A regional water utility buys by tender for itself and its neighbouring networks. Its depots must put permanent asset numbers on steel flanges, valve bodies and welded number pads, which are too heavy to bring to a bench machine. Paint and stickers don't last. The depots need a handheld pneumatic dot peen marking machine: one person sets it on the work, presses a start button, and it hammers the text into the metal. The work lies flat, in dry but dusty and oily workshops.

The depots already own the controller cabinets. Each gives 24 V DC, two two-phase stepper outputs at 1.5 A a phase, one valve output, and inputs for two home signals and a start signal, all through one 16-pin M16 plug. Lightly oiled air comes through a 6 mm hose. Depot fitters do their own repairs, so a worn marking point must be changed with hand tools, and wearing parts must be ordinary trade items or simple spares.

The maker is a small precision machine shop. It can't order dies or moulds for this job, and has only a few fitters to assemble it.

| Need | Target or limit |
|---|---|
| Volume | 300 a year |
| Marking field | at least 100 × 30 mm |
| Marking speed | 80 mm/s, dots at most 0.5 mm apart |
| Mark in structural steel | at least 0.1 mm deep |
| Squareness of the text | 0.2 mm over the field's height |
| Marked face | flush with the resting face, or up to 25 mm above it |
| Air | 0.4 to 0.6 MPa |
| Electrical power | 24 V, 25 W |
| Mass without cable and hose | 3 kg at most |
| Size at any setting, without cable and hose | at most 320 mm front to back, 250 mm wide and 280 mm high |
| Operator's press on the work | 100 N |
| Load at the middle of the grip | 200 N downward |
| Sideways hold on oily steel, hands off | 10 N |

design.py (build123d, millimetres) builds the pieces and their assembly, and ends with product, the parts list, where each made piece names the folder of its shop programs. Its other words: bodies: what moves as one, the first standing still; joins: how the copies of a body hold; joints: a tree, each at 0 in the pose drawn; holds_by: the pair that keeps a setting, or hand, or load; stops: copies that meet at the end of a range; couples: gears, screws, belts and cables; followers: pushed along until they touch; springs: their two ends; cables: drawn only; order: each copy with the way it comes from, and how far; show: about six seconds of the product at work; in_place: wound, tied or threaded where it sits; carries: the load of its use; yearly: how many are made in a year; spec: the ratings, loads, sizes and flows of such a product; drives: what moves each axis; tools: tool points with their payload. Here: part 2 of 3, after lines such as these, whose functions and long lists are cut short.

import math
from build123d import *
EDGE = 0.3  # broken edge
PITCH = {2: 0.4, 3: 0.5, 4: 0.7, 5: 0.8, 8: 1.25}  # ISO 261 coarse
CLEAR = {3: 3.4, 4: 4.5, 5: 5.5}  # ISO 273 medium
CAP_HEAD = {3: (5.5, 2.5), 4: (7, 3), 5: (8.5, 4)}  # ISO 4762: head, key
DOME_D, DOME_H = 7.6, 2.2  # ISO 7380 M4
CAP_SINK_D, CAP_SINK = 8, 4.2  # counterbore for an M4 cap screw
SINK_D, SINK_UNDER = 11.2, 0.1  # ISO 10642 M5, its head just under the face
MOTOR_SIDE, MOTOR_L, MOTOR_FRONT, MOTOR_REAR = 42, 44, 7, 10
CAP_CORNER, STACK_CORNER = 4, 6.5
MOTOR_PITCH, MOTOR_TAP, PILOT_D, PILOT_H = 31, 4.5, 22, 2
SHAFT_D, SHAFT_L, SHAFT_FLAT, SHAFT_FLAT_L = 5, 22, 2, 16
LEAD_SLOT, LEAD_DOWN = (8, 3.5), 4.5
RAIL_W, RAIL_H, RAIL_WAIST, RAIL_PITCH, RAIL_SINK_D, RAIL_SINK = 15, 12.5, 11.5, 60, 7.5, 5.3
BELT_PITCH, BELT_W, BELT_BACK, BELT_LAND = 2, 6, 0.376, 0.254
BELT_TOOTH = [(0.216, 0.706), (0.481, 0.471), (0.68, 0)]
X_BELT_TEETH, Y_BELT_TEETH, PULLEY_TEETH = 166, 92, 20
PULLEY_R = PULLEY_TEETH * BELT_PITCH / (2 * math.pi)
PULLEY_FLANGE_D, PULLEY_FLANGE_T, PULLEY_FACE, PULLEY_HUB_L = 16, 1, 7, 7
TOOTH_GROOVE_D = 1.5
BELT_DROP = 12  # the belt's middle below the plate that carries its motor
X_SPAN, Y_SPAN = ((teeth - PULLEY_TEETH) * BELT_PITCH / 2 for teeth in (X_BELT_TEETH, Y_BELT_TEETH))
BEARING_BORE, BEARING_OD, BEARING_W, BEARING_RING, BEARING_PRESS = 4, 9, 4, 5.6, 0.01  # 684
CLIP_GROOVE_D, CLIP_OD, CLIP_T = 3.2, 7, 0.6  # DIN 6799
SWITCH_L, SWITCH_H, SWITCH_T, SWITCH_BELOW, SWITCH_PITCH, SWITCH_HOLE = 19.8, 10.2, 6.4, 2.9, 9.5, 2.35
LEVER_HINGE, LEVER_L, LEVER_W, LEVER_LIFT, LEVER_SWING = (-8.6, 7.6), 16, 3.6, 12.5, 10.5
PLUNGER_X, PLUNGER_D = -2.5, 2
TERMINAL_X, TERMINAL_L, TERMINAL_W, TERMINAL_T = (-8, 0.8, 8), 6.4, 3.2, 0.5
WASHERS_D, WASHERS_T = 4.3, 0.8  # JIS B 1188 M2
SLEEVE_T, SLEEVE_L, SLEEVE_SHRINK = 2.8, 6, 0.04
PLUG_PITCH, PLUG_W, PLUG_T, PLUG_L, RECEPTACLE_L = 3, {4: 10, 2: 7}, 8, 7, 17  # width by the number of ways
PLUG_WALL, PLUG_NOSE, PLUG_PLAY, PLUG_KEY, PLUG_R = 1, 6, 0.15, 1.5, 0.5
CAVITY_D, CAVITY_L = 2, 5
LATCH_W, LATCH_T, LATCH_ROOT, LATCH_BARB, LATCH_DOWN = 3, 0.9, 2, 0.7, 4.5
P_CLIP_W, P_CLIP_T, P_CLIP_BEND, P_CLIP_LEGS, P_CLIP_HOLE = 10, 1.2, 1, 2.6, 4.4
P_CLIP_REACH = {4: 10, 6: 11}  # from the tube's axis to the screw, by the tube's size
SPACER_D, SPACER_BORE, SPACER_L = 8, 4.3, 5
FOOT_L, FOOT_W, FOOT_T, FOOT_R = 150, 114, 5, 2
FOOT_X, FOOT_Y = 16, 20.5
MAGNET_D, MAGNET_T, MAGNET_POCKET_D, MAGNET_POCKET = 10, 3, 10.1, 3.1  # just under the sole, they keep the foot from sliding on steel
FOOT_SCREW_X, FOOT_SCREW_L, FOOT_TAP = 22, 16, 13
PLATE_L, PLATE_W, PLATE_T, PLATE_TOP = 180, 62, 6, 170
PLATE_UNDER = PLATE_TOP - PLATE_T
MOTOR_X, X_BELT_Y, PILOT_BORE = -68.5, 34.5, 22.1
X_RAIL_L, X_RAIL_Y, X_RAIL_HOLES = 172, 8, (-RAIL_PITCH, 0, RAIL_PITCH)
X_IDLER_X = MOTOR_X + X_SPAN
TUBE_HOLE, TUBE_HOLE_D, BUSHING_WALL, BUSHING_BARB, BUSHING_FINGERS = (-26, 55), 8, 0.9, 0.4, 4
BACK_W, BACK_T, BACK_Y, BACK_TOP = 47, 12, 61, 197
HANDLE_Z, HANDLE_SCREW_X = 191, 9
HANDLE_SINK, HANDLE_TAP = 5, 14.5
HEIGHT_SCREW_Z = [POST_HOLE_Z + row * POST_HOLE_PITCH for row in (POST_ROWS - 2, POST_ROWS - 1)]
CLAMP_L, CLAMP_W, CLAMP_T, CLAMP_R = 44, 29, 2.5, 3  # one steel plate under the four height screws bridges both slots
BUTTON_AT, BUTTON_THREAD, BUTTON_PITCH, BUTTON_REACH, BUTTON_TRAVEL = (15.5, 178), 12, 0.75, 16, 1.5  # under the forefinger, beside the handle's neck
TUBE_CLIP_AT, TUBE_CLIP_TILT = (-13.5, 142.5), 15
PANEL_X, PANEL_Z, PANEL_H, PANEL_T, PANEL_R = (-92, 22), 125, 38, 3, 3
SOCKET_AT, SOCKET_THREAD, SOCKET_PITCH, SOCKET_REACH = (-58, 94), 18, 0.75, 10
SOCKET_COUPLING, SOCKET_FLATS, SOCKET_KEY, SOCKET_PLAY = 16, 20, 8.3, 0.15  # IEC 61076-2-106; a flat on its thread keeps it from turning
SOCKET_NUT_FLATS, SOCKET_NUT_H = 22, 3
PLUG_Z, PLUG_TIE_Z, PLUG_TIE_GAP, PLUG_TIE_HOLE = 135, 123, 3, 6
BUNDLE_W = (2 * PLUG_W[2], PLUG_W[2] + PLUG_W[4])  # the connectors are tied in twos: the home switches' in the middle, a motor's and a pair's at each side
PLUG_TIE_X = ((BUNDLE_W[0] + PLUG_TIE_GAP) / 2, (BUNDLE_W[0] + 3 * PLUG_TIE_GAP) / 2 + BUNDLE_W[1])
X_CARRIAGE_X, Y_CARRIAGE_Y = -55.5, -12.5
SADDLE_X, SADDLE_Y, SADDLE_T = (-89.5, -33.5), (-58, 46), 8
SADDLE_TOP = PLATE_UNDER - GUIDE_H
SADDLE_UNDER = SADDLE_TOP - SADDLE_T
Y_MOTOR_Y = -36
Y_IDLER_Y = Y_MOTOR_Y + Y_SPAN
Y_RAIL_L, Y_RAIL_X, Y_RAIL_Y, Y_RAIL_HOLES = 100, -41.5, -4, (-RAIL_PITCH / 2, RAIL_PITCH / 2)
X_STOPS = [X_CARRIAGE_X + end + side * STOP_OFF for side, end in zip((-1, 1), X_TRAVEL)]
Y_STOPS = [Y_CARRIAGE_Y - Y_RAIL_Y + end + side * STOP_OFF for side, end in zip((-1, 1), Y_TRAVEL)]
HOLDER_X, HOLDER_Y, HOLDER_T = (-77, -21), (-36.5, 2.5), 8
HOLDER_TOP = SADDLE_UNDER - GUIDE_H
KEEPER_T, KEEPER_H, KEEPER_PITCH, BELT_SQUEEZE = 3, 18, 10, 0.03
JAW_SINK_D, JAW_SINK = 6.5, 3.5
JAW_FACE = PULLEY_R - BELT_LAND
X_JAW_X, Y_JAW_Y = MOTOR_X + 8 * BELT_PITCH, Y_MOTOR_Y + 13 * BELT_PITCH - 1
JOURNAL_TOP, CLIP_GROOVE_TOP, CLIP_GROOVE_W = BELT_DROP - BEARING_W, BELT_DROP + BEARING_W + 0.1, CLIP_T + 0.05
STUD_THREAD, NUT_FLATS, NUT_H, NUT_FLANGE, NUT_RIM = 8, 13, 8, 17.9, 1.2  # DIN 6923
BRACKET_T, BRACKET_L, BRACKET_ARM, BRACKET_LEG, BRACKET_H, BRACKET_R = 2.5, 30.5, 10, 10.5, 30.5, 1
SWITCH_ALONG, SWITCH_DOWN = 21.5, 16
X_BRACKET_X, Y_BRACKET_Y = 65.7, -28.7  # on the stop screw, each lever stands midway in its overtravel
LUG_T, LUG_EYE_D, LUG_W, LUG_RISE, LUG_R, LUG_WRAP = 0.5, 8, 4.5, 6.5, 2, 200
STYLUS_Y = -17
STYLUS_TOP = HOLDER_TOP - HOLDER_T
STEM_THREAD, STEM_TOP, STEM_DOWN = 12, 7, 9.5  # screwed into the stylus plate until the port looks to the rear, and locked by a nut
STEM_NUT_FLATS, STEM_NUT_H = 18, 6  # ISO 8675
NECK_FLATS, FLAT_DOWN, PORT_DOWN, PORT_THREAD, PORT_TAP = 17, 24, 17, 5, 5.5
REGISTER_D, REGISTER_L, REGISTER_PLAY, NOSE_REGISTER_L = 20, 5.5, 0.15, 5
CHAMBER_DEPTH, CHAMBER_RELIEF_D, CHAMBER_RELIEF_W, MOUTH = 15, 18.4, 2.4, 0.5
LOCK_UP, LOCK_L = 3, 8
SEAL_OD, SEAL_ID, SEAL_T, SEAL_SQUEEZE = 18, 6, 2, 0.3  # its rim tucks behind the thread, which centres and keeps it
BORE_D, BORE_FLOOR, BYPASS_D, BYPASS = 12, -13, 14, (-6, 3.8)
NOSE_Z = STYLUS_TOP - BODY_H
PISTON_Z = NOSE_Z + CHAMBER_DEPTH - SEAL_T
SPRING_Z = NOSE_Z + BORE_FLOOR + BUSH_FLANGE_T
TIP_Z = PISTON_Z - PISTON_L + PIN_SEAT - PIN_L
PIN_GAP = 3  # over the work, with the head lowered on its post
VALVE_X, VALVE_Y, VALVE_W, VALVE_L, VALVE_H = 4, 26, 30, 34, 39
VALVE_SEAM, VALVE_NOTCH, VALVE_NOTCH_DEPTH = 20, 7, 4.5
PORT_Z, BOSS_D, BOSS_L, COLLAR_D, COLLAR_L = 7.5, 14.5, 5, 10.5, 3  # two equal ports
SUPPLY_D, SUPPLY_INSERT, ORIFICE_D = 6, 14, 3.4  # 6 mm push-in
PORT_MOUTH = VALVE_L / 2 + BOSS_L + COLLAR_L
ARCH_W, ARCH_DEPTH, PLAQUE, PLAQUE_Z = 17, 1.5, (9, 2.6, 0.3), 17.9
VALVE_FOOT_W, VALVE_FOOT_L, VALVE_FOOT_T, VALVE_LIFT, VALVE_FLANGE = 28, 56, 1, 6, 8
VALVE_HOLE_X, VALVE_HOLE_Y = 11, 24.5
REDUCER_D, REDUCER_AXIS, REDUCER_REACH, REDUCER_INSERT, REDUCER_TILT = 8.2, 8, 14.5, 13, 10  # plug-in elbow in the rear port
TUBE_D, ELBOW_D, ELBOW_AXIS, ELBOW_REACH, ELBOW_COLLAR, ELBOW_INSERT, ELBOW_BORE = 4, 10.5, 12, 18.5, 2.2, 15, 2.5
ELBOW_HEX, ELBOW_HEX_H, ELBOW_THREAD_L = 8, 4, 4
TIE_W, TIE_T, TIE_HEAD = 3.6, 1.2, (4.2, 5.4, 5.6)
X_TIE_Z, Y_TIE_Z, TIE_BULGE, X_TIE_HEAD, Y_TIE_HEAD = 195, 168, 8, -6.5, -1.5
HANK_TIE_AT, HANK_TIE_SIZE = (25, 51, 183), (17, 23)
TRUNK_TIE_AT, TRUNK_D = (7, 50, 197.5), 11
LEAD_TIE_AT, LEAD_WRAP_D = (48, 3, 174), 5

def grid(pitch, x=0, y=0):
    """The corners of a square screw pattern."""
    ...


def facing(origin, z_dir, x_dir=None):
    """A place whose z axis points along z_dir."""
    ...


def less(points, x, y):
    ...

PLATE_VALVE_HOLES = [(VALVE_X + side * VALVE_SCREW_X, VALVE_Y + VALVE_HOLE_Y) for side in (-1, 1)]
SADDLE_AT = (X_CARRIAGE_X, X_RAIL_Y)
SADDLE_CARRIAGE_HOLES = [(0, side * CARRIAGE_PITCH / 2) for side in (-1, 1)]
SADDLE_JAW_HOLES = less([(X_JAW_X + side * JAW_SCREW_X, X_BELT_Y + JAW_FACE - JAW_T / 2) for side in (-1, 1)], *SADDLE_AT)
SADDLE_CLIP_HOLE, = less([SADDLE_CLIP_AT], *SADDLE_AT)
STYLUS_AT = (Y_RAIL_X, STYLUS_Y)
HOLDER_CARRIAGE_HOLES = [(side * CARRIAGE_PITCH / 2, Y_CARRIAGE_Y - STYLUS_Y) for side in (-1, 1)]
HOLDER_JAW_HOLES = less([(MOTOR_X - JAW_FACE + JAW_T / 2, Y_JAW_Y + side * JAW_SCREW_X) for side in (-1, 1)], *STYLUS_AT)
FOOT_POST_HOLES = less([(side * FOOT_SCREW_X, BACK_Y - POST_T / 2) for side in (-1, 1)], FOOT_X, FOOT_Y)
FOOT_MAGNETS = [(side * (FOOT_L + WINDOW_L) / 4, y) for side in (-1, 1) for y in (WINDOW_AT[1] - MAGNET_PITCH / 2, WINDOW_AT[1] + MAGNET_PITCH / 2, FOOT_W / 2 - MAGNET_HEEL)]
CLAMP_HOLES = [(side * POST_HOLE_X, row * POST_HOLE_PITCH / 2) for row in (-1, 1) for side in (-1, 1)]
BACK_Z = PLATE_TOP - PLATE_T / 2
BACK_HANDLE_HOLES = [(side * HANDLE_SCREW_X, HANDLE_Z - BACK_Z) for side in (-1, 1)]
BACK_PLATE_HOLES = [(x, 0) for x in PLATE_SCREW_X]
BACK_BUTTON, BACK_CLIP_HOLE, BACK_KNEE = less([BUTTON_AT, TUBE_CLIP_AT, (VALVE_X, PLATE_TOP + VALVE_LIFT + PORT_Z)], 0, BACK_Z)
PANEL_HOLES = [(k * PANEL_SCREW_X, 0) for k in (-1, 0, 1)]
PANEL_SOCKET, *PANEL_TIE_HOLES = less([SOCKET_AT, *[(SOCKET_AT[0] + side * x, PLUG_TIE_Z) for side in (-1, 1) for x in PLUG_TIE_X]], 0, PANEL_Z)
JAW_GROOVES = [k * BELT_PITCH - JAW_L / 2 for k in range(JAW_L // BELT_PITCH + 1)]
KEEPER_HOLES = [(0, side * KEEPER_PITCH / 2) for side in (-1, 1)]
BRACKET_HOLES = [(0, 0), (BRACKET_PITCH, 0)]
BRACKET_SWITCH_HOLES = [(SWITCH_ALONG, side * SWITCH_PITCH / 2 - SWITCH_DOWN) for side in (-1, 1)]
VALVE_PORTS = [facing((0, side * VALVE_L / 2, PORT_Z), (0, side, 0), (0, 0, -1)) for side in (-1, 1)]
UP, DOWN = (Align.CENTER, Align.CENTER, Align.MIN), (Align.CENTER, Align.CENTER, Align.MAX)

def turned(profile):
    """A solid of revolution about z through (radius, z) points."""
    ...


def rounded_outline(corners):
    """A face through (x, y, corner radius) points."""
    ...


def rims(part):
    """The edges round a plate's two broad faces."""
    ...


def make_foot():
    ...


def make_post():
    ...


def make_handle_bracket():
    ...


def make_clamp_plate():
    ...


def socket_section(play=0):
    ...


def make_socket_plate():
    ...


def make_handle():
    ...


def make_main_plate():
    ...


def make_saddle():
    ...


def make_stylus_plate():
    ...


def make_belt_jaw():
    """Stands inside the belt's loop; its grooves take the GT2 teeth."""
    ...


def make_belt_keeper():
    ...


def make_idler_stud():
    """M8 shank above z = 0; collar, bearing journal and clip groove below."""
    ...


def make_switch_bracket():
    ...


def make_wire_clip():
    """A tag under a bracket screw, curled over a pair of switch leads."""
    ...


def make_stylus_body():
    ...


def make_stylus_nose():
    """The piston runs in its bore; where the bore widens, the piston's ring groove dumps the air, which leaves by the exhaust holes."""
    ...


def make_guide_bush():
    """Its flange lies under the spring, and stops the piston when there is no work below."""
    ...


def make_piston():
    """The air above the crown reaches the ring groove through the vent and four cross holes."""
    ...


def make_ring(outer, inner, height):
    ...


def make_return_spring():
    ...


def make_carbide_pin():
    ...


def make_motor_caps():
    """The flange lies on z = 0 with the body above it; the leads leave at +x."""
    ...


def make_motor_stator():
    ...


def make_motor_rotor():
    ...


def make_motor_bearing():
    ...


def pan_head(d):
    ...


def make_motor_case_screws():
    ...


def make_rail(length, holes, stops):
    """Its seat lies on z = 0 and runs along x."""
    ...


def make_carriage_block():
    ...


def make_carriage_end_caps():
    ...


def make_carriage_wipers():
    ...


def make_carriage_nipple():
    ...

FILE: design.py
def toothed_wheel():
    """20 GT2 teeth between two flanges, centred on z = 0."""
    with BuildPart() as wheel:
        with BuildSketch():
            Circle(JAW_FACE)
            with PolarLocations(JAW_FACE, PULLEY_TEETH, start_angle=180 / PULLEY_TEETH):
                Circle(TOOTH_GROOVE_D / 2, mode=Mode.SUBTRACT)
        extrude(amount=PULLEY_FACE / 2, both=True)
        with Locations(*[(0, 0, side * (PULLEY_FACE + PULLEY_FLANGE_T) / 2) for side in (-1, 1)]):
            Cylinder(PULLEY_FLANGE_D / 2, PULLEY_FLANGE_T)
    return wheel.part


HUB_Z = PULLEY_FACE / 2 + PULLEY_FLANGE_T + PULLEY_HUB_L / 2
GRUBS = [(Vector(0, 1, 0), SHAFT_FLAT), (Vector(-1, 0, 0), SHAFT_D / 2)]  # one bears on the shaft's flat
GRUB_L = 5


def make_pulley():
    with BuildPart() as pulley:
        add(toothed_wheel())
        with Locations((0, 0, HUB_Z)):
            Cylinder(PULLEY_FLANGE_D / 2, PULLEY_HUB_L)
        Hole(SHAFT_D / 2)
        with Locations(*[facing((0, 0, HUB_Z), way) for way, _ in GRUBS]):
            Cylinder(3 / 2, PULLEY_FLANGE_D, align=UP, mode=Mode.SUBTRACT)
    return pulley.part


def make_idler_pulley():
    with BuildPart() as idler:
        add(toothed_wheel())
        Hole((BEARING_OD - BEARING_PRESS) / 2)
    return idler.part


def belt_point(span, s, h):
    """The point s along the pitch line, clockwise from the top of the motor pulley, and h outside it."""
    half = span + math.pi * PULLEY_R
    back, s = divmod(s % (2 * half), half)
    turn = max(s - span, 0) / PULLEY_R
    x, y = min(s, span) + (PULLEY_R + h) * math.sin(turn), (PULLEY_R + h) * math.cos(turn)
    return (span - x, -y) if back else (x, y)


def make_belt(teeth, span, first):
    """first: where a tooth lies along the pitch line."""
    tooth = [(-u, depth) for u, depth in BELT_TOOTH[::-1]] + BELT_TOOTH
    with BuildPart() as belt:
        with BuildSketch():
            with Locations((span / 2, 0)):
                SlotCenterToCenter(span, 2 * (PULLEY_R + BELT_BACK))
            Polygon(*[belt_point(span, first + k * BELT_PITCH + u, -BELT_LAND - depth) for k in range(teeth) for u, depth in tooth][::-1], align=None, mode=Mode.SUBTRACT)
        extrude(amount=BELT_W / 2, both=True)
    return belt.part


def make_e_clip():
    with BuildPart() as clip:
        with BuildSketch():
            Circle(CLIP_OD / 2)
            Circle(CLIP_GROOVE_D / 2, mode=Mode.SUBTRACT)
            Rectangle(CLIP_OD, 0.85 * CLIP_GROOVE_D, align=(Align.MIN, Align.CENTER), mode=Mode.SUBTRACT)
        extrude(amount=CLIP_T)
    return clip.part


def make_switch_case():
    top = SWITCH_H - SWITCH_BELOW
    with BuildPart() as case:
        with Locations((0, top - SWITCH_H / 2)):
            Box(SWITCH_L, SWITCH_H, SWITCH_T, align=UP)
        chamfer(case.edges().filter_by(Axis.Z), 0.4)
        with Locations((-SWITCH_PITCH / 2, 0), (SWITCH_PITCH / 2, 0)):
            Hole(SWITCH_HOLE / 2)
        with Locations((PLUNGER_X, top - 1.4, SWITCH_T / 2)):
            Box(PLUNGER_D + 0.9, 2.8, PLUNGER_D + 0.1, mode=Mode.SUBTRACT)
        with Locations((*LEVER_HINGE, SWITCH_T / 2)):
            Cylinder(0.65, LEVER_W + 0.2, mode=Mode.SUBTRACT)
    return case.part


def make_switch_lever():
    under = (PLUNGER_X - LEVER_HINGE[0]) * math.tan(math.radians(LEVER_LIFT)) + LEVER_HINGE[1] - 0.1
    foot = SWITCH_H - SWITCH_BELOW - 1
    with BuildPart() as lever:
        with Locations(Location((*LEVER_HINGE, SWITCH_T / 2), (0, 0, LEVER_LIFT))):
            Cylinder(0.6, LEVER_W)
            Box(LEVER_L, 0.3, LEVER_W, align=(Align.MIN, Align.CENTER, Align.CENTER))
        with Locations(facing((PLUNGER_X, foot, SWITCH_T / 2), (0, 1, 0))):
            Cylinder(PLUNGER_D / 2, under - foot, align=UP)
    return lever.part


def make_switch_terminals():
    with BuildPart() as tabs:
        with Locations(*[(x, -SWITCH_BELOW - TERMINAL_L / 2, SWITCH_T / 2) for x in TERMINAL_X]):
            Box(TERMINAL_T, TERMINAL_L, TERMINAL_W)
            with Locations(facing((0, -1, 0), (1, 0, 0))):
                Cylinder(0.8, 2, mode=Mode.SUBTRACT)
    return tabs.part


def make_terminal_sleeve():
    """Shrunk over a soldered terminal."""
    with BuildPart() as sleeve:
        with BuildSketch():
            SlotOverall(TERMINAL_W + 1.2, SLEEVE_T, rotation=90)
            Rectangle(TERMINAL_T - SLEEVE_SHRINK, TERMINAL_W - SLEEVE_SHRINK, mode=Mode.SUBTRACT)
        extrude(amount=SLEEVE_L)
    return sleeve.part


def make_valve_body():
    """Two-port poppet valve, shut at rest, with a push-in port at each end: the supply at the front, the stylus at the rear."""
    boss, collar = BOSS_D / 2, COLLAR_D / 2
    with BuildPart() as body:
        with BuildSketch():
            RectangleRounded(VALVE_W, VALVE_L, 0.8)
        extrude(amount=VALVE_SEAM)
        chamfer(body.edges().group_by(Axis.Z)[-1], 0.2)
        with BuildSketch(*VALVE_PORTS):  # the case is open round each port, down to its lower edge
            SlotCenterPoint((PORT_Z, 0), (0, 0), ARCH_W)
        extrude(amount=-ARCH_DEPTH, mode=Mode.SUBTRACT)
        with Locations(*VALVE_PORTS):
            add(turned([(0, -ARCH_DEPTH), (boss, -ARCH_DEPTH), (boss, BOSS_L - 0.5), (boss - 0.5, BOSS_L), (collar, BOSS_L), (collar, BOSS_L - 1), (0, BOSS_L - 1)]))
            Cylinder(SUPPLY_D / 2 + 1, BOSS_L, align=UP, mode=Mode.SUBTRACT)
            Hole(SUPPLY_D / 2, SUPPLY_INSERT - BOSS_L - COLLAR_L)
            Hole(ORIFICE_D / 2)
        with Locations(facing((0, -VALVE_L / 2, PLAQUE_Z), (0, -1, 0), (1, 0, 0))):
            Box(*PLAQUE, align=DOWN, mode=Mode.SUBTRACT)
    return body.part


def make_valve_coil_cover():
    with BuildPart() as cover:
        with BuildSketch(Plane.XY.offset(VALVE_SEAM)):
            RectangleRounded(VALVE_W, VALVE_L, 0.8)
        extrude(amount=VALVE_H - VALVE_SEAM)
        chamfer(rims(cover), 0.2)
        with BuildSketch(Plane.XY.offset(VALVE_H)):
            with GridLocations(VALVE_W, VALVE_L, 2, 2):
                RectangleRounded(2 * VALVE_NOTCH, 2 * VALVE_NOTCH, VALVE_NOTCH / 2)
        extrude(amount=-VALVE_NOTCH_DEPTH, mode=Mode.SUBTRACT)
    return cover.part


def make_valve_cover_screws():
    with BuildPart() as screws:
        with Locations((0, 0, VALVE_H - VALVE_NOTCH_DEPTH)):
            with GridLocations(VALVE_W - VALVE_NOTCH, VALVE_L - VALVE_NOTCH, 2, 2):
                add(pan_head(2.5))
    return screws.part


def make_valve_release_collar():
    bore, sleeve, rim = SUPPLY_D / 2 + 0.1, SUPPLY_D / 2 + 1, COLLAR_D / 2
    with BuildPart() as collar:
        add(turned([(bore, -BOSS_L), (sleeve, -BOSS_L), (sleeve, COLLAR_L / 2), (rim, COLLAR_L / 2), (rim, COLLAR_L - EDGE), (rim - EDGE, COLLAR_L),
                    (bore + MOUTH, COLLAR_L), (bore, COLLAR_L - MOUTH)]))
    return collar.part


def make_valve_foot():
    end, knee, low, high = VALVE_FOOT_L / 2, VALVE_FOOT_L / 2 - VALVE_FLANGE - 1, VALVE_FOOT_T / 2 - VALVE_LIFT, -VALVE_FOOT_T / 2
    with BuildPart() as foot:
        with BuildSketch(Plane.YZ):
            with BuildLine():
                FilletPolyline((-end, low), (-knee, low), (-knee, high), (knee, high), (knee, low), (end, low), radius=1.5 * VALVE_FOOT_T)
            trace(line_width=VALVE_FOOT_T)
        extrude(amount=VALVE_FOOT_W / 2, both=True)
        fillet([edge for edge in foot.edges().filter_by(Axis.Z) if abs(edge.center().Y) > end - 0.1], 1.5)
        with Locations((VALVE_HOLE_X, -VALVE_HOLE_Y), *less(PLATE_VALVE_HOLES, VALVE_X, VALVE_Y)):
            Hole(CLEAR[3] / 2)
    return foot.part


def make_elbow_stud():
    with BuildPart() as stud:
        with BuildSketch():
            RegularPolygon(ELBOW_HEX / 2, 6, major_radius=False)
        extrude(amount=ELBOW_HEX_H)
        Cylinder(PORT_THREAD / 2, ELBOW_THREAD_L, align=DOWN)
        chamfer(stud.faces().sort_by(Axis.Z)[0].edges(), 0.5)
        Cylinder(ELBOW_BORE / 2 + 1, ELBOW_HEX_H + 4, align=UP)
        Hole(ELBOW_BORE / 2)
    return stud.part


def make_elbow_body():
    with BuildPart() as body:
        with Locations((0, 0, ELBOW_HEX_H)):
            Cylinder(ELBOW_D / 2 - 0.3, ELBOW_AXIS - ELBOW_HEX_H, align=UP)
        with Locations(facing((0, 0, ELBOW_AXIS), (1, 0, 0))):
            r, mouth, stop = ELBOW_D / 2, ELBOW_REACH - ELBOW_COLLAR, ELBOW_REACH - ELBOW_INSERT
            add(turned([(0, -r), (r - 1.5, -r), (r, 1.5 - r), (r, mouth), (r - 2, mouth), (r - 2, mouth + 1), (r - 1, mouth + 1), (r - 1, ELBOW_REACH), (0, ELBOW_REACH)]))
            add(turned([(0, -2), (1.5, -2), (1.5, stop), (TUBE_D / 2 + 0.1, stop), (TUBE_D / 2 + 0.1, ELBOW_REACH), (0, ELBOW_REACH)]), mode=Mode.SUBTRACT)
        with Locations((0, 0, ELBOW_HEX_H)):
            Cylinder(ELBOW_BORE / 2 + 1, 4, align=UP, mode=Mode.SUBTRACT)
            Cylinder(ELBOW_BORE / 2, ELBOW_AXIS - ELBOW_HEX_H, align=UP, mode=Mode.SUBTRACT)
    return body.part


def make_reducer_elbow():
    """Its stem plugs into a push-in port, whose mouth is z = 0; the tube leaves along +x."""
    r, mouth, stop = REDUCER_D / 2, REDUCER_REACH - ELBOW_COLLAR, REDUCER_REACH - REDUCER_INSERT
    knee = facing((0, 0, REDUCER_AXIS), (1, 0, 0))
    with BuildPart() as elbow:
        with Locations((0, 0, -SUPPLY_INSERT)):
            Cylinder(SUPPLY_D / 2, SUPPLY_INSERT + REDUCER_AXIS, align=UP)
        chamfer(elbow.edges().sort_by(Axis.Z)[0], MOUTH)
        with Locations(knee):
            add(turned([(0, -r), (r - 1.5, -r), (r, 1.5 - r), (r, mouth), (r - 1.2, mouth), (r - 1.2, mouth + 1), (r - EDGE, mouth + 1), (r - EDGE, REDUCER_REACH), (0, REDUCER_REACH)]))
            add(turned([(0, -2), (1.5, -2), (1.5, stop), (TUBE_D / 2 + 0.1, stop), (TUBE_D / 2 + 0.1, REDUCER_REACH), (0, REDUCER_REACH)]), mode=Mode.SUBTRACT)
        with Locations((0, 0, REDUCER_AXIS)):
            Cylinder(ELBOW_BORE / 2, SUPPLY_INSERT + REDUCER_AXIS, align=DOWN, mode=Mode.SUBTRACT)
    return elbow.part


def make_p_clip(d):
    """Its lower leg lies on z = 0; the tube runs along y above x = 0, and the screw is at +x."""
    loop, bend, end = (d + P_CLIP_T) / 2, P_CLIP_BEND + P_CLIP_T / 2, P_CLIP_REACH[d] + P_CLIP_W / 2
    axis, lower, upper = d / 2 + P_CLIP_T, P_CLIP_T / 2, P_CLIP_LEGS - P_CLIP_T / 2
    fall = math.degrees(math.asin((axis - upper - bend) / (loop + bend)))
    knee = (loop + bend) * math.cos(math.radians(fall))
    with BuildPart() as clip:
        with BuildLine(Plane.XZ) as path:
            Line((end, lower), (0, lower))
            CenterArc((0, axis), loop, -90, -270 - fall)
            CenterArc((knee, upper + bend), bend, 180 - fall, 90 + fall)
            Line((knee, upper), (end, upper))
        with BuildSketch(facing((end, 0, lower), (-1, 0, 0), (0, 1, 0))):
            Rectangle(P_CLIP_W, P_CLIP_T)
        sweep(path=path.line)
        with Locations((P_CLIP_REACH[d], 0)):
            Hole(P_CLIP_HOLE / 2)
        fillet(clip.edges().filter_by(Axis.Z).group_by(Axis.X)[-1], 0.4 * P_CLIP_W)
    return clip.part


def make_magnet():
    with BuildPart() as magnet:
        Cylinder(MAGNET_D / 2, MAGNET_T, align=UP)
        chamfer(rims(magnet), 0.2)
    return magnet.part


def tie_head():
    """The ratchet head with its cut tail; the strap passes at x = 0."""
    with BuildPart() as head:
        Box(*TIE_HEAD, align=(Align.MIN, Align.CENTER, Align.CENTER))
        fillet(head.edges().filter_by(Axis.X), 1.2)
        Box(TIE_HEAD[0] + 2.5, TIE_T, TIE_W, align=(Align.MIN, Align.CENTER, Align.CENTER))
    return head.part


def make_motor_tie(head_y):
    """Drawn round the motor's stack and the wrapped leads that lie on its +x face."""
    a, b = MOTOR_SIDE / 2, MOTOR_SIDE / 2 - STACK_CORNER
    half = [(a + TIE_BULGE, 7, 5), (a, b, 0), (b, a, 2), (-b, a, 2), (-a, b, 2)]
    inside = rounded_outline(half + [(x, -y, r) for x, y, r in half[::-1]])
    with BuildPart() as tie:
        with BuildSketch():
            offset(inside, TIE_T, kind=Kind.INTERSECTION, mode=Mode.ADD)
            add(inside, mode=Mode.SUBTRACT)
        extrude(amount=TIE_W / 2, both=True)
        with Locations((a + TIE_BULGE, head_y)):
            add(tie_head())
    return tie.part


def make_bundle_tie(width, height, corner=None):
    """Drawn round a bundle that runs along z, with the head at +x."""
    corner = corner or 0.4 * width
    with BuildPart() as tie:
        with BuildSketch():
            RectangleRounded(height + 2 * TIE_T, width + 2 * TIE_T, corner + TIE_T)
            RectangleRounded(height, width, corner, mode=Mode.SUBTRACT)
        extrude(amount=TIE_W / 2, both=True)
        with Locations((height / 2, 0)):
            add(tie_head())
    return tie.part


def make_tube_bush():
    """Lines the air tube's hole in the main plate; its slit fingers snap under the plate."""
    seat, bore, barb = TUBE_HOLE_D / 2 - 0.05, TUBE_HOLE_D / 2 - BUSHING_WALL, TUBE_HOLE_D / 2 + BUSHING_BARB
    with BuildPart() as bushing:
        add(turned([(bore, 0.5), (bore + 0.5, 1), (seat + 1, 1), (seat + 1, 0), (seat, 0), (seat, -PLATE_T), (barb, -PLATE_T), (seat - EDGE, -PLATE_T - 2), (bore, -PLATE_T - 2)]))
        with PolarLocations(seat, BUSHING_FINGERS):
            Box(4, 0.8, PLATE_T + 2, align=DOWN, mode=Mode.SUBTRACT)
    return bushing.part


def make_socket_shell():
    """M16 circular socket, held by its nut in the panel, whose face is z = 0."""
    with BuildPart() as shell:
        with BuildSketch():
            RegularPolygon(SOCKET_FLATS / 2, 6, major_radius=False)
        extrude(amount=2.5)
        Cylinder(SOCKET_COUPLING / 2, 8, align=UP)
        extrude(socket_section(), amount=-SOCKET_REACH)
        Hole(13 / 2)
        with Locations((0, 13 / 2, 2.5)):  # keyway for the plug
            Box(2, 1.4, 8, align=UP, mode=Mode.SUBTRACT)
    return shell.part


def socket_pin_places():
    return [*PolarLocations(5, 11).locations, *PolarLocations(2.2, 5).locations]


def make_socket_insert():
    with BuildPart() as insert:
        Cylinder(13 / 2, SOCKET_REACH, align=DOWN)
        with Locations(*socket_pin_places()):
            Hole(0.5)
    return insert.part


def make_socket_pins():
    with BuildPart() as pins:
        with Locations(*[Pos(Z=-SOCKET_REACH) * place for place in socket_pin_places()]):
            Cylinder(0.5, SOCKET_REACH + 6, align=UP)
    return pins.part


def plug_cavities(ways):
    return GridLocations(PLUG_PITCH, PLUG_PITCH, ways // 2, 2).local_locations


def plug_nose(ways, play=0):
    """One corner is cut off, so that the plug goes in one way only."""
    with BuildSketch() as nose:
        Rectangle(PLUG_W[ways] - 2 * (PLUG_WALL + play), PLUG_T - 2 * (PLUG_WALL + play))
        chamfer(nose.vertices().sort_by_distance((PLUG_T, PLUG_T, 0))[0], PLUG_KEY)
    return nose.sketch


def make_receptacle(ways):
    """Its mouth is z = 0, and the latch's barb is at -y."""
    face = -PLUG_T / 2
    with BuildPart() as receptacle:
        with BuildSketch():
            RectangleRounded(PLUG_W[ways], PLUG_T, PLUG_R)
        extrude(amount=-RECEPTACLE_L)
        extrude(plug_nose(ways), amount=-PLUG_NOSE - MOUTH, mode=Mode.SUBTRACT)
        with BuildSketch(Plane.YZ):
            Polygon((face, LATCH_ROOT - LATCH_DOWN), (face - LATCH_BARB, -LATCH_DOWN), (face, -LATCH_DOWN), align=None)
        extrude(amount=LATCH_W / 2, both=True)
        with Locations(*[Pos(Z=-RECEPTACLE_L) * place for place in plug_cavities(ways)]):
            Hole(CAVITY_D / 2, CAVITY_L)
    return receptacle.part


def make_plug(ways):
    """Its shoulder is z = 0; the latch reaches down over the receptacle's barb."""
    face, root, catch = -PLUG_T / 2, PLUG_L - LATCH_ROOT, -LATCH_DOWN
    hook, inner = face - PLUG_PLAY, face - PLUG_PLAY - LATCH_BARB
    with BuildPart() as plug:
        extrude(plug_nose(ways, PLUG_PLAY), amount=-PLUG_NOSE)
        chamfer(plug.edges().group_by(Axis.Z)[0], EDGE)
        with BuildSketch():
            RectangleRounded(PLUG_W[ways], PLUG_T, PLUG_R)
        extrude(amount=PLUG_L)
        with BuildSketch(Plane.YZ):
            Polygon((face, root), (face, PLUG_L), (inner - LATCH_T, PLUG_L), (inner - LATCH_T, catch - LATCH_ROOT), (inner, catch - LATCH_ROOT),
                    (hook, catch), (inner, catch), (inner, root), align=None)
        extrude(amount=LATCH_W / 2, both=True)
        with Locations(*[Pos(Z=PLUG_L) * place for place in plug_cavities(ways)]):
            Hole(CAVITY_D / 2, CAVITY_L)
    return plug.part


def make_button_body():
    with BuildPart() as body:
        add(turned([(0, -BUTTON_REACH), (5, -BUTTON_REACH), (5, -BACK_T), (BUTTON_THREAD / 2, -BACK_T), (BUTTON_THREAD / 2, 0), (7, 0), (7, 0.7), (6.2, 1.5), (4.6, 1.5),
                    (4.6, -1 - BUTTON_TRAVEL), (0, -1 - BUTTON_TRAVEL)]))
    return body.part


def make_button_cap():
    with BuildPart() as cap:
        with Locations((0, 0, -1)):
            Cylinder(4.5, 4.5, align=UP)
        fillet(cap.edges().sort_by(Axis.Z)[-1], 0.25)
    return cap.part


def hex_socket(across, depth):
    with BuildPart() as socket:
        with BuildSketch():
            RegularPolygon(across / 2, 6, major_radius=False)
        extrude(amount=-depth)
    return socket.part


def shank(d, length):
    lead = 0.12 * d
    return turned([(0, 0), (d / 2, 0), (d / 2, lead - length), (d / 2 - lead, -length), (0, -length)])


def make_cap_screw(d, length):
    head, key = CAP_HEAD[d]
    with BuildPart() as screw:
        Cylinder(head / 2, d, align=UP)
        chamfer(screw.edges().sort_by(Axis.Z)[-1], d / 10)
        add(shank(d, length))
        with Locations((0, 0, d)):
            add(hex_socket(key, 0.55 * d), mode=Mode.SUBTRACT)
    return screw.part


def make_pan_screw(d, length):
    """With its captive spring washer and plain washer."""
    with BuildPart() as screw:
        Cylinder(WASHERS_D / 2, WASHERS_T, align=DOWN)
        add(pan_head(d))
        add(shank(d, length))
    return screw.part


def make_dome_screw(length):
    rim, crown = (DOME_D / 2, EDGE), (1.6, DOME_H)
    with BuildPart() as screw:
        with BuildSketch(Plane.XZ):
            with BuildLine():
                Polyline(crown, (0, DOME_H), (0, 0), (DOME_D / 2, 0), rim)
                RadiusArc(rim, crown, -DOME_D)
            make_face()
        revolve(axis=Axis.Z)
        add(shank(4, length))
        with Locations((0, 0, DOME_H)):
            add(hex_socket(2.5, 1.3), mode=Mode.SUBTRACT)
    return screw.part


def make_countersunk_screw(length):
    with BuildPart() as screw:
        Cone(5 / 2, SINK_D / 2, (SINK_D - 5) / 2, align=DOWN)
        add(shank(5, length))
        add(hex_socket(3, 2.2), mode=Mode.SUBTRACT)
    return screw.part


def make_set_screw(d, length):
    with BuildPart() as screw:
        add(shank(d, length))
        add(hex_socket(d / 2, 2), mode=Mode.SUBTRACT)
    return screw.part


def make_thin_nut(d, flats, height):
    face, beyond, bevel = flats / 2, flats / 2 + 2, 2 * math.tan(math.radians(30))
    with BuildPart() as nut:
        with BuildSketch():
            RegularPolygon(face, 6, major_radius=False)
        extrude(amount=height)
        add(turned([(0, 0), (face - EDGE, 0), (beyond, bevel), (beyond, height - bevel), (face - EDGE, height), (0, height)]), mode=Mode.INTERSECT)
        Hole(d / 2)
    return nut.part


def make_flange_nut():
    d, flats, height, flange, rim = STUD_THREAD, NUT_FLATS, NUT_H, NUT_FLANGE, NUT_RIM
    with BuildPart() as nut:
        with BuildSketch():
            RegularPolygon(flats / 2, 6, major_radius=False)
        extrude(amount=height)
        Cone(0.475 * flats + 1.732 * height, 0.475 * flats, height, align=UP, mode=Mode.INTERSECT)
        add(turned([(0, 0), (flange / 2, 0), (flange / 2, rim), (0.48 * flats, rim + 0.24 * (flange - flats)), (0, rim + 0.24 * (flange - flats))]))
        with Locations((0, 0, height)):
            CounterSinkHole(d / 2, 0.55 * d, counter_sink_angle=90)
    return nut.part


# ---------------------------------------------------------------- places
FLIP = Rot(180, 0, 0)
AT_FOOT = Pos(FOOT_X, FOOT_Y, 0)
AT_POST = facing((0, BACK_Y, FOOT_T), (0, 1, 0), (-1, 0, 0))
AT_BACK = facing((0, BACK_Y, BACK_Z), (0, -1, 0), (1, 0, 0))
AT_PLATE = Pos(0, 0, PLATE_TOP)
AT_SADDLE = Pos(*SADDLE_AT, SADDLE_TOP)
AT_HOLDER = Pos(*STYLUS_AT, HOLDER_TOP)
AT_VALVE = Pos(VALVE_X, VALVE_Y, PLATE_TOP + VALVE_LIFT)
REAR_Y = BACK_Y + BACK_T
AT_BUTTON = facing((BUTTON_AT[0], REAR_Y, BUTTON_AT[1]), (0, 1, 0), (1, 0, 0))
AT_CLAMP = facing((0, REAR_Y, sum(HEIGHT_SCREW_Z) / 2), (0, 1, 0), (-1, 0, 0))
AT_PANEL = facing((0, REAR_Y + PANEL_T, PANEL_Z), (0, -1, 0), (1, 0, 0))
AT_SOCKET = AT_PANEL * Pos(*PANEL_SOCKET) * FLIP
AT_REDUCER = AT_VALVE * facing((0, PORT_MOUTH, PORT_Z), (0, 1, 0), (-1, 0, 0)) * Rot(Z=-REDUCER_TILT)
AT_ELBOW = facing((Y_RAIL_X, STYLUS_Y + NECK_FLATS / 2, STYLUS_TOP - PORT_DOWN), (0, 1, 0), (-1, 0, 0))
# Each clip's place is under its screw: the air tube's on the bracket and under the saddle, and the supply hose's.
AT_TUBE_CLIPS = [AT_BACK * Pos(*BACK_CLIP_HOLE, SPACER_L) * Rot(Z=-90 - TUBE_CLIP_TILT), AT_SADDLE * Pos(*SADDLE_CLIP_HOLE, -SADDLE_T) * FLIP * Rot(Z=90)]
AT_HOSE_CLIP = AT_PANEL * FLIP * Rot(Z=-90)
# The two-way connectors are in the order X switch, Y switch, button, valve.
AT_PLUG_ROW = Pos(SOCKET_AT[0], REAR_Y - PLUG_T / 2, PLUG_Z)
AT_BUNDLES = {side: AT_PLUG_ROW * Pos(side * sum(PLUG_TIE_X) / 2) for side in (-1, 1)}
AT_MOTOR_PLUGS = [AT_BUNDLES[side] * Pos(side * PLUG_W[2] / 2) for side in (-1, 1)]
AT_PAIR_PLUGS = [AT_PLUG_ROW * Pos(side * PLUG_W[2] / 2) for side in (-1, 1)] + [AT_BUNDLES[side] * Pos(-side * PLUG_W[4] / 2) for side in (1, -1)]
ROUND_BUNDLE = Pos(0, PANEL_T / 2, PLUG_TIE_Z - PLUG_Z) * Rot(Z=-90)
# Each pair: the X axis, then the Y axis.
AT_MOTORS = [Pos(MOTOR_X, X_BELT_Y, PLATE_TOP), Pos(MOTOR_X, Y_MOTOR_Y, SADDLE_TOP)]
AT_RAILS = [Pos(0, X_RAIL_Y, PLATE_UNDER) * FLIP, Pos(Y_RAIL_X, Y_RAIL_Y, SADDLE_UNDER) * Rot(Z=90) * FLIP]
AT_CARRIAGES = [AT_RAILS[0] * Pos(X_CARRIAGE_X), AT_RAILS[1] * Pos(Y_CARRIAGE_Y - Y_RAIL_Y)]
AT_BELTS = [Pos(MOTOR_X, X_BELT_Y, PLATE_UNDER - BELT_DROP), Pos(MOTOR_X, Y_MOTOR_Y, SADDLE_UNDER - BELT_DROP) * Rot(Z=90)]
MESH = [Rot(Z=0), Rot(Z=90 + 180 / PULLEY_TEETH)]  # turns each wheel into its belt's teeth
AT_PULLEYS = [Pos(belt.position) * turn for belt, turn in zip(AT_BELTS, MESH)]
AT_STUDS = [Pos(X_IDLER_X, X_BELT_Y, PLATE_UNDER), Pos(MOTOR_X, Y_IDLER_Y, SADDLE_UNDER) * Rot(Z=90)]
AT_BEARINGS = [stud * Pos(Z=-JOURNAL_TOP - k * BEARING_W) for stud in AT_STUDS for k in (1, 2)]
AT_JAWS = [facing((X_JAW_X, X_BELT_Y + JAW_FACE, PLATE_UNDER - BELT_DROP), (0, 1, 0), (-1, 0, 0)),
           facing((MOTOR_X - JAW_FACE, Y_JAW_Y, SADDLE_UNDER - BELT_DROP), (-1, 0, 0), (0, -1, 0))]
AT_KEEPERS = [jaw * Pos(Z=BELT_LAND + BELT_BACK - BELT_SQUEEZE) for jaw in AT_JAWS]
AT_BRACKETS = [facing((X_BRACKET_X, 0, BACK_Z), (0, -1, 0), (1, 0, 0)),
               facing((SADDLE_X[1] + BRACKET_T, Y_BRACKET_Y, SADDLE_TOP - SADDLE_T / 2), (-1, 0, 0), (0, -1, 0))]


def on_bracket(axis, point, lift=0):
    """A place on the outer face of a switch bracket, with z outward and y up; the Y bracket is the X one turned over."""
    return AT_BRACKETS[axis] * Pos(*point) * (Rot(Y=180) if axis else Pos(Z=BRACKET_T)) * Pos(Z=lift)


AT_SWITCHES = [on_bracket(0, (SWITCH_ALONG, -SWITCH_DOWN), SWITCH_T) * Rot(Y=180) * Rot(Z=-90), on_bracket(1, (SWITCH_ALONG, -SWITCH_DOWN)) * Rot(Z=-90)]
AT_CLIPS = [on_bracket(axis, BRACKET_HOLES[1]) for axis in (0, 1)]

if __name__ == "__main__":
    m3x6, m3x10, m3x12 = (make_cap_screw(3, length) for length in (6, 10, 12))
    m4x8, m4x12, m4x16, m4x20 = (make_cap_screw(4, length) for length in (8, 12, 16, 20))

    def at(places, piece):
        return [place * piece for place in places]

    def below(place, points, depth):
        return [place * Pos(*point, -depth) * FLIP for point in points]

    assembly = Compound(children=[
        AT_FOOT * make_foot(),  # Foot-1
        AT_POST * make_post(),  # Post-1
        *at(below(AT_FOOT, FOOT_POST_HOLES, -SINK_UNDER), make_countersunk_screw(FOOT_SCREW_L)),  # Foot screw
        *at([AT_FOOT * Pos(*p, MAGNET_POCKET - MAGNET_T) for p in FOOT_MAGNETS], make_magnet()),  # Foot magnet
        AT_CLAMP * make_clamp_plate(),  # Clamp plate-1
        *at([AT_CLAMP * Pos(*p, CLAMP_T) for p in CLAMP_HOLES], make_cap_screw(5, 25)),  # Height screw
        AT_BACK * make_handle_bracket(),  # Handle bracket-1
        facing((0, REAR_Y, HANDLE_Z), (1, 0, 0), (0, 1, 0)) * make_handle(),  # Handle-1
        *at([AT_BACK * Pos(*p, -HANDLE_SINK) for p in BACK_HANDLE_HOLES], m4x20),  # Handle screw
        *at(below(AT_BACK, BACK_PLATE_HOLES, BACK_T - CAP_SINK), m4x16),  # Plate screw
        AT_PANEL * make_socket_plate(),  # Socket plate-1

        *at(below(AT_PANEL, PANEL_HOLES[::2], 0), m4x12),  # Socket plate screw
        AT_SOCKET * make_socket_shell(),  # Socket shell-1
        AT_SOCKET * make_socket_insert(),  # Socket insert-1
        AT_SOCKET * make_socket_pins(),  # Socket pins-1
        AT_PANEL * Pos(*PANEL_SOCKET, PANEL_T) * make_thin_nut(SOCKET_THREAD, SOCKET_NUT_FLATS, SOCKET_NUT_H),  # Socket nut-1
        *at(AT_MOTOR_PLUGS, make_receptacle(4)),  # Motor receptacle
        *at(AT_MOTOR_PLUGS, make_plug(4)),  # Motor plug
        *at(AT_PAIR_PLUGS, make_receptacle(2)),  # Pair receptacle
        *at(AT_PAIR_PLUGS, make_plug(2)),  # Pair plug
        AT_PLUG_ROW * ROUND_BUNDLE * make_bundle_tie(BUNDLE_W[0], PLUG_T + PANEL_T, PLUG_R),  # Middle connector tie-1
        *at([bundle * ROUND_BUNDLE for bundle in AT_BUNDLES.values()], make_bundle_tie(BUNDLE_W[1], PLUG_T + PANEL_T, PLUG_R)),  # Side connector tie
        AT_BUTTON * make_button_body(),  # Start button body-1
        AT_BUTTON * make_button_cap(),  # Start button cap-1
        AT_PLATE * make_main_plate(),  # Main plate-1
        AT_PLATE * Pos(*TUBE_HOLE) * make_tube_bush(),  # Tube bush-1
        AT_SADDLE * make_saddle(),  # Saddle-1
        AT_HOLDER * make_stylus_plate(),  # Stylus plate-1
        AT_RAILS[0] * make_rail(X_RAIL_L, X_RAIL_HOLES, X_STOPS),  # X rail-1
        AT_RAILS[1] * make_rail(Y_RAIL_L, Y_RAIL_HOLES, Y_STOPS),  # Y rail-1
        *at([rail * Pos(x, 0, RAIL_H - RAIL_SINK) for rail, holes in zip(AT_RAILS, (X_RAIL_HOLES, Y_RAIL_HOLES)) for x in holes], m4x12),  # Rail screw
        *at([rail * Pos(x, 0, RAIL_H) for rail, stops in zip(AT_RAILS, (X_STOPS, Y_STOPS)) for x in stops], m3x6),  # Stop screw
        *at(AT_CARRIAGES, make_carriage_block()),  # Carriage block
        *at(AT_CARRIAGES, make_carriage_end_caps()),  # Carriage end caps
        *at(AT_CARRIAGES, make_carriage_wipers()),  # Carriage wipers
        *at(AT_CARRIAGES, make_carriage_nipple()),  # Carriage nipple
        *at(below(AT_SADDLE, SADDLE_CARRIAGE_HOLES, SADDLE_T), m4x12),  # Carriage screw
        *at(below(AT_HOLDER, HOLDER_CARRIAGE_HOLES, HOLDER_T - CAP_SINK), m4x8),  # Stylus plate screw
        *at(AT_MOTORS, make_motor_caps()),  # Motor caps
        *at(AT_MOTORS, make_motor_stator()),  # Motor stator
        *at(AT_MOTORS, make_motor_bearing()),  # Motor bearing
        *at(AT_MOTORS, make_motor_case_screws()),  # Motor case screws
        *at([motor * turn for motor, turn in zip(AT_MOTORS, MESH)], make_motor_rotor()),  # Motor rotor
        *at(below(AT_MOTORS[0], grid(MOTOR_PITCH), PLATE_T), m3x10),  # X motor screw
        *at(below(AT_MOTORS[1], grid(MOTOR_PITCH), SADDLE_T), m3x12),  # Y motor screw
        *at(AT_PULLEYS, make_pulley()),  # Drive pulley
        *at([place * facing(way * (start + GRUB_L) + Vector(0, 0, HUB_Z), way) for place in AT_PULLEYS for way, start in GRUBS], make_set_screw(3, GRUB_L)),  # Pulley set screw
        *at(AT_STUDS, make_idler_stud()),  # Idler stud
        *at([stud * Pos(Z=PLATE_T) * Rot(Z=turn) for stud, turn in zip(AT_STUDS, (45, 0))], make_flange_nut()),  # Idler nut
        *at([facing((PLATE_L / 2, X_BELT_Y, BACK_Z), (1, 0, 0)), facing((MOTOR_X, SADDLE_Y[1], SADDLE_UNDER + PLATE_T / 2), (0, 1, 0))], m4x16),  # Tension screw
        *at(AT_BEARINGS, make_ring(BEARING_RING, BEARING_BORE, BEARING_W)),  # Bearing inner ring
        *at(AT_BEARINGS, make_ring(BEARING_OD, BEARING_RING + 0.1, BEARING_W)),  # Bearing outer ring
        *at([Pos(stud.position) * Pos(Z=-BELT_DROP) * turn for stud, turn in zip(AT_STUDS, MESH)], make_idler_pulley()),  # Idler pulley
        *at([stud * Pos(Z=-CLIP_GROOVE_TOP - CLIP_GROOVE_W) * Rot(Z=180) for stud in AT_STUDS], make_e_clip()),  # Idler clip
        AT_BELTS[0] * make_belt(X_BELT_TEETH, X_SPAN, X_JAW_X - MOTOR_X + JAW_GROOVES[0]),  # X belt-1
        AT_BELTS[1] * make_belt(Y_BELT_TEETH, Y_SPAN, Y_JAW_Y - Y_MOTOR_Y + JAW_GROOVES[0]),  # Y belt-1
        *at(AT_JAWS, make_belt_jaw()),  # Belt jaw
        *at(below(AT_SADDLE, SADDLE_JAW_HOLES, SADDLE_T - JAW_SINK) + below(AT_HOLDER, HOLDER_JAW_HOLES, HOLDER_T - JAW_SINK), m3x10),  # Jaw screw
        *at(AT_KEEPERS, make_belt_keeper()),  # Belt keeper
        *at([keeper * Pos(*p, KEEPER_T) for keeper in AT_KEEPERS for p in KEEPER_HOLES], m3x10),  # Keeper screw
        *at(AT_BRACKETS, make_switch_bracket()),  # Switch bracket
        *at(AT_CLIPS, make_wire_clip()),  # Wire clip
        *at([on_bracket(axis, p, k * LUG_T) for axis in (0, 1) for k, p in enumerate(BRACKET_HOLES)], m4x8),  # Bracket screw
        *at(AT_SWITCHES, make_switch_case()),  # Home switch case
        *at(AT_SWITCHES, make_switch_lever()),  # Home switch lever
        *at(AT_SWITCHES, make_switch_terminals()),  # Home switch terminals
        *at([place * facing((x, -SWITCH_BELOW, SWITCH_T / 2), (0, -1, 0), (1, 0, 0)) for place in AT_SWITCHES for x in TERMINAL_X[:2]], make_terminal_sleeve()),  # Terminal sleeve
        *at([on_bracket(axis, p, SWITCH_T + WASHERS_T) for axis in (0, 1) for p in BRACKET_SWITCH_HOLES], make_pan_screw(2, 10)),  # Switch screw
        Pos(*STYLUS_AT, STYLUS_TOP) * make_stylus_body(),  # Stylus body-1
        Pos(*STYLUS_AT, STYLUS_TOP - STEM_NUT_H) * make_thin_nut(STEM_THREAD, STEM_NUT_FLATS, STEM_NUT_H),  # Stylus nut-1
        Pos(*STYLUS_AT, PISTON_Z) * make_ring(SEAL_OD, SEAL_ID, SEAL_T),  # Seal ring-1
        Pos(*STYLUS_AT, NOSE_Z) * make_stylus_nose(),  # Stylus nose-1
        Pos(*STYLUS_AT, NOSE_Z + BORE_FLOOR) * make_guide_bush(),  # Guide bush-1
        Pos(*STYLUS_AT, SPRING_Z) * make_return_spring(),  # Return spring-1
        Pos(*STYLUS_AT, PISTON_Z) * make_piston(),  # Piston-1
        Pos(*STYLUS_AT, TIP_Z) * make_carbide_pin(),  # Carbide pin-1
        facing((Y_RAIL_X + (REGISTER_D - REGISTER_PLAY) / 2 + LOCK_L, STYLUS_Y, NOSE_Z + LOCK_UP), (1, 0, 0)) * make_set_screw(3, LOCK_L),  # Nose lock screw-1
        AT_VALVE * make_valve_body(),  # Valve body-1
        AT_VALVE * make_valve_coil_cover(),  # Valve coil-1
        AT_VALVE * make_valve_cover_screws(),  # Valve cover screws-1
        *at([AT_VALVE * port * Pos(Z=BOSS_L) for port in VALVE_PORTS], make_valve_release_collar()),  # Valve collar
        AT_VALVE * make_valve_foot(),  # Valve foot-1
        *at([AT_PLATE * Pos(*p, VALVE_FOOT_T) for p in PLATE_VALVE_HOLES], m3x6),  # Valve screw
        AT_REDUCER * make_reducer_elbow(),  # Reducer elbow-1
        AT_ELBOW * make_elbow_stud(),  # Elbow stud-1
        AT_ELBOW * make_elbow_body(),  # Elbow body-1
        *at([place * Pos(-P_CLIP_REACH[TUBE_D]) for place in AT_TUBE_CLIPS], make_p_clip(TUBE_D)),  # Tube clip
        AT_BACK * Pos(*BACK_CLIP_HOLE) * make_ring(SPACER_D, SPACER_BORE, SPACER_L),  # Clip spacer-1
        AT_HOSE_CLIP * Pos(-P_CLIP_REACH[SUPPLY_D]) * make_p_clip(SUPPLY_D),  # Supply clip-1
        *at([place * Pos(Z=P_CLIP_LEGS) for place in (AT_TUBE_CLIPS[0], AT_HOSE_CLIP)], make_dome_screw(16)),  # Long clip screw
        AT_TUBE_CLIPS[1] * Pos(Z=P_CLIP_LEGS) * make_dome_screw(10),  # Short clip screw-1
        Pos(MOTOR_X, X_BELT_Y, X_TIE_Z) * make_motor_tie(X_TIE_HEAD),  # X motor tie-1
        Pos(MOTOR_X, Y_MOTOR_Y, Y_TIE_Z) * make_motor_tie(Y_TIE_HEAD),  # Y motor tie-1
        facing(HANK_TIE_AT, (1, 0, 0), (0, 0, 1)) * make_bundle_tie(*HANK_TIE_SIZE),  # Harness tie-1
        facing(TRUNK_TIE_AT, (1, 0, 0), (0, 0, 1)) * make_bundle_tie(TRUNK_D, TRUNK_D),  # Trunk tie-1
        facing(LEAD_TIE_AT, (1, 0, 0), (0, -1, 0)) * make_bundle_tie(LEAD_WRAP_D, LEAD_WRAP_D),  # Lead tie-1
    ])


# ---------------------------------------------------------------- product
def copies(name, *numbers):
    return [f"{name}-{n}" for n in numbers]


def unit(number, *names):
    return [f"{name}-{number}" for name in names]


def point(place, *xyz):
    return [round(v, 3) for v in (place * Pos(*xyz)).position]


def thread(male, d, start, end, pitch=None):
    return {"male": male, "d": d, "pitch": pitch or PITCH[d], "from": list(start), "to": list(end)}


def made(folder, material, finish, **more):
    return {"folder": folder, "material": material, "finish": finish, **more}


def bought(name, material, finish, grams, **more):
    return {"bought": name, "material": material, "finish": finish, "grams": grams, **more}


def black(name):
    return {"bought": name, "finish": "blackened steel"}


def way_on(body, *points):
    return [(body, Vector(*p)) for p in points]


def beside(way, *shift):
    return [(body, p + Vector(*shift)) for body, p in way]


def cable(d, finish, way):
    legs = [(b[1] - a[1]).normalized() for a, b in zip(way, way[1:])]
    headings = [(a + b).normalized() for a, b in zip(legs[:1] + legs, legs + legs[-1:])]
    return {"d": d, "finish": finish, "through": [[body, list(p), list(heading)] for (body, p), heading in zip(way, headings)]}


def put(names, way, travel=30):
    return {"put": [names] if isinstance(names, str) else names, "from": way, "travel": travel}


def group(name, first, *steps):
    return {"group": name, "steps": [{"put": [first]}, *steps]}


def guide(n):
    return unit(n, "Carriage block", "Carriage end caps", "Carriage wipers", "Carriage nipple")


def motor(n):
    return unit(n, "Motor caps", "Motor stator", "Motor bearing", "Motor case screws")


def pulley(n):
    return [f"Drive pulley-{n}", *pair("Pulley set screw", n)]


def switch(n):
    return unit(n, "Home switch case", "Home switch terminals")


def pair(name, n):
    """The two copies that belong to axis n."""
    return copies(name, 2 * n - 1, 2 * n)


def axis_bed(n):
    """What stands still while axis n moves."""
    return [*motor(n), *switch(n), *unit(n, "Switch bracket", "Wire clip", "Idler stud", "Idler nut", "Idler clip", "Tension screw"),
            *pair("Stop screw", n), *pair("Bracket screw", n), *pair("Switch screw", n), *pair("Terminal sleeve", n), *pair("Bearing inner ring", n)]


def axis_slide(n):
    return [*guide(n), *unit(n, "Belt jaw", "Belt keeper"), *pair("Jaw screw", n), *pair("Keeper screw", n)]


def pulley_steps(n):
    ways = [point(MESH[n - 1], *way) for way, _ in GRUBS]
    return [put(f"Drive pulley-{n}", BELOW), *[put(screw, way, 8) for screw, way in zip(pair("Pulley set screw", n), ways)]]


def idler_steps(axis, n, outward):
    upper, lower = (unit(k, "Bearing inner ring", "Bearing outer ring") for k in (2 * n - 1, 2 * n))
    return [group(f"{axis} wheel", f"Idler pulley-{n}", put(upper, ABOVE), put(lower, BELOW)),
            put(f"Idler stud-{n}", BELOW), put(f"Tension screw-{n}", outward), put(f"Idler nut-{n}", ABOVE), put(f"@{axis} wheel", BELOW), put(f"Idler clip-{n}", outward, 12)]


def switch_steps(n, way, tabs):
    return [put(f"Switch bracket-{n}", way), put(f"Wire clip-{n}", way), put(pair("Bracket screw", n), way),
            put([*switch(n), f"Home switch lever-{n}"], way), put(pair("Switch screw", n), way), put(pair("Terminal sleeve", n), tabs, 10)]


def strike(x, y, seconds=0.25):
    """Move to a dot, and strike it."""
    return [{"move": {"x": x, "y": y}, "seconds": seconds}, {"move": {"pin": PIN_GAP}, "seconds": 0.08}, {"move": {"pin": 0}, "seconds": 0.08}]


ABOVE, BELOW, LEFT, RIGHT, FRONT, REAR = [0, 0, 1], [0, 0, -1], [-1, 0, 0], [1, 0, 0], [0, -1, 0], [0, 1, 0]
ALUMINIUM = "aluminium 6061-T6"
MOTOR = "NEMA 17 stepper motor, 42 x 44, D shaft 5, 1.5 A, 0.45 N m"
CARRIAGE = "profile rail carriage 15, low, short block (EGH15SA), 5.35 kN"
PULLEY = "flanged GT2 motor pulley, 20 teeth, bore 5, tapped for two set screws"
SWITCH = "subminiature microswitch with lever, 20 x 10, 5 A, solder"
VALVE = "pneumatic solenoid valve 2/2, closed at rest, 24 V DC 2.9 W, two 6 mm push-in ports, with foot"
ELBOW = "compact one-touch air elbow, M5 to 4 mm tube, 10 bar"
SOCKET = "circular connector M16, 16 pins, panel, front mount M18 x 0.75, with potted leads, 60 V, 3 A"
BUTTON = "panel push button 12 mm, momentary, raised, with potted leads, 2 A"
CONNECTOR = "keyed latching wire-to-wire connector, 3 mm pitch, crimp contacts, 5 A, {}-way {}"
VALVE_PARTS = [*unit(1, "Valve body", "Valve coil", "Valve cover screws", "Valve foot"), *copies("Valve collar", 1, 2)]
ELBOW_PARTS = unit(1, "Elbow stud", "Elbow body")
SOCKET_PARTS = unit(1, "Socket shell", "Socket insert", "Socket pins")
PLUGS, RECEPTACLES = ([*copies(f"Motor {half}", 1, 2), *copies(f"Pair {half}", 1, 2, 3, 4)] for half in ("plug", "receptacle"))
TIED = {"Middle connector tie-1": copies("Pair receptacle", 1, 2), "Side connector tie-1": ["Motor receptacle-1", "Pair receptacle-4"],
        "Side connector tie-2": ["Motor receptacle-2", "Pair receptacle-3"]}
MAGNETS = copies("Foot magnet", *range(1, len(FOOT_MAGNETS) + 1))
MOTOR_TORQUE, AIR_MPA = 450, (0.5, 0.6)  # N mm holding; working and highest pressure
BELT_PULL = MOTOR_TORQUE / PULLEY_R
PISTON_AREA = math.pi * BORE_D ** 2 / 4
WRAP, RED, BLUE, GREEN = "black plastic", "#c0283a plastic", "#1c3fb0 plastic", "#12a08a plastic"


def terminal(axis, k):
    return point(AT_SWITCHES[axis], TERMINAL_X[k], -SWITCH_BELOW - TERMINAL_L, SWITCH_T / 2)


def motor_lead(axis, k):
    return point(AT_MOTORS[axis], MOTOR_SIDE / 2 - 2, 1.8 * (k - 1.5), MOTOR_L - LEAD_DOWN)


def clip_ends(n):
    """Where the air tube enters and leaves a clip."""
    return [point(AT_TUBE_CLIPS[n], -P_CLIP_REACH[TUBE_D], side * P_CLIP_W / 2, TUBE_D / 2 + P_CLIP_T) for side in (-1, 1)]


X_MOTOR_WRAP = way_on("head", (-43.5, 36, 204), (-43.6, 38, 196), (-38, 40.5, 189), (-25, 43, 191), (-11, 47, 198), (7, 47.5, 200), (25, 47, 190), (39, 43, 186),
                      (46, 41.5, 180), (39, 43.5, 174.5), (26, 47, 179), (16, 47.5, 190), (7, 47.5, 195), (-8, 48.5, 193), (-22, 49.5, 187), (-33, 54, 180), (-38, 62, 175),
                      (-41, 66, 166), (-49, 66, 158), (-60, 66, 155))
Y_TRUNK = way_on("head", (-34, 42, 182), (-24, 46, 184), (-13, 51, 195), (-3, 52.5, 200), (7, 52.5, 200), (16, 53, 195), (26, 54.5, 190), (35, 54.5, 187), (38.5, 54.5, 181),
                 (33, 55, 177), (25, 54, 182), (16, 53, 190), (7, 52.5, 195), (-8, 54, 193), (-20, 55.5, 189), (-28, 60, 183), (-30.5, 66, 174), (-33, 68, 165), (-38, 68, 159))
ARCH = way_on("x slide", (-43.5, -40, 168), (-37.5, -45.5, 185), (-21.5, -47, 211)) + way_on(
    "head", (-6, -25, 240), (-9.5, -9, 236), (-27.5, 15, 215), (-43.6, 32, 195), (-42, 37, 185))
Y_LOOP = way_on("x slide", (-43.5, -34, 175), (-43.5, -32.5, 168), (-43.5, -33, 161), (-43.5, -38.5, 160))
Y_SWITCH_WRAP = way_on("x slide", (-30, -34.2, 144), (-32, -35.5, 149), (-35, -35.5, 154), (-39.5, -30.5, 162), (-44, -28, 168), (-44, -29, 175))
Y_SWITCH_LEAD = way_on("x slide", (-27.5, -62, 131), (-25, -53, 134.5), (-26, -46, 139), (-28.3, -41.5, 142.3), (-28.5, -36, 142.5))
X_SWITCH_WRAP = way_on("head", (60, 1, 174), (48, 3, 174), (33, 6, 172.6), (19, 13, 172.5), (-10, 19, 172.5), (-30, 25, 172.8), (-41, 27, 176), (-44, 26, 186))
X_SWITCH_LEAD = way_on("head", (99, -7, 164), (93, -7, 170), (84, -5.5, 173), (75.5, -5, 173.5), (68, -3, 174))
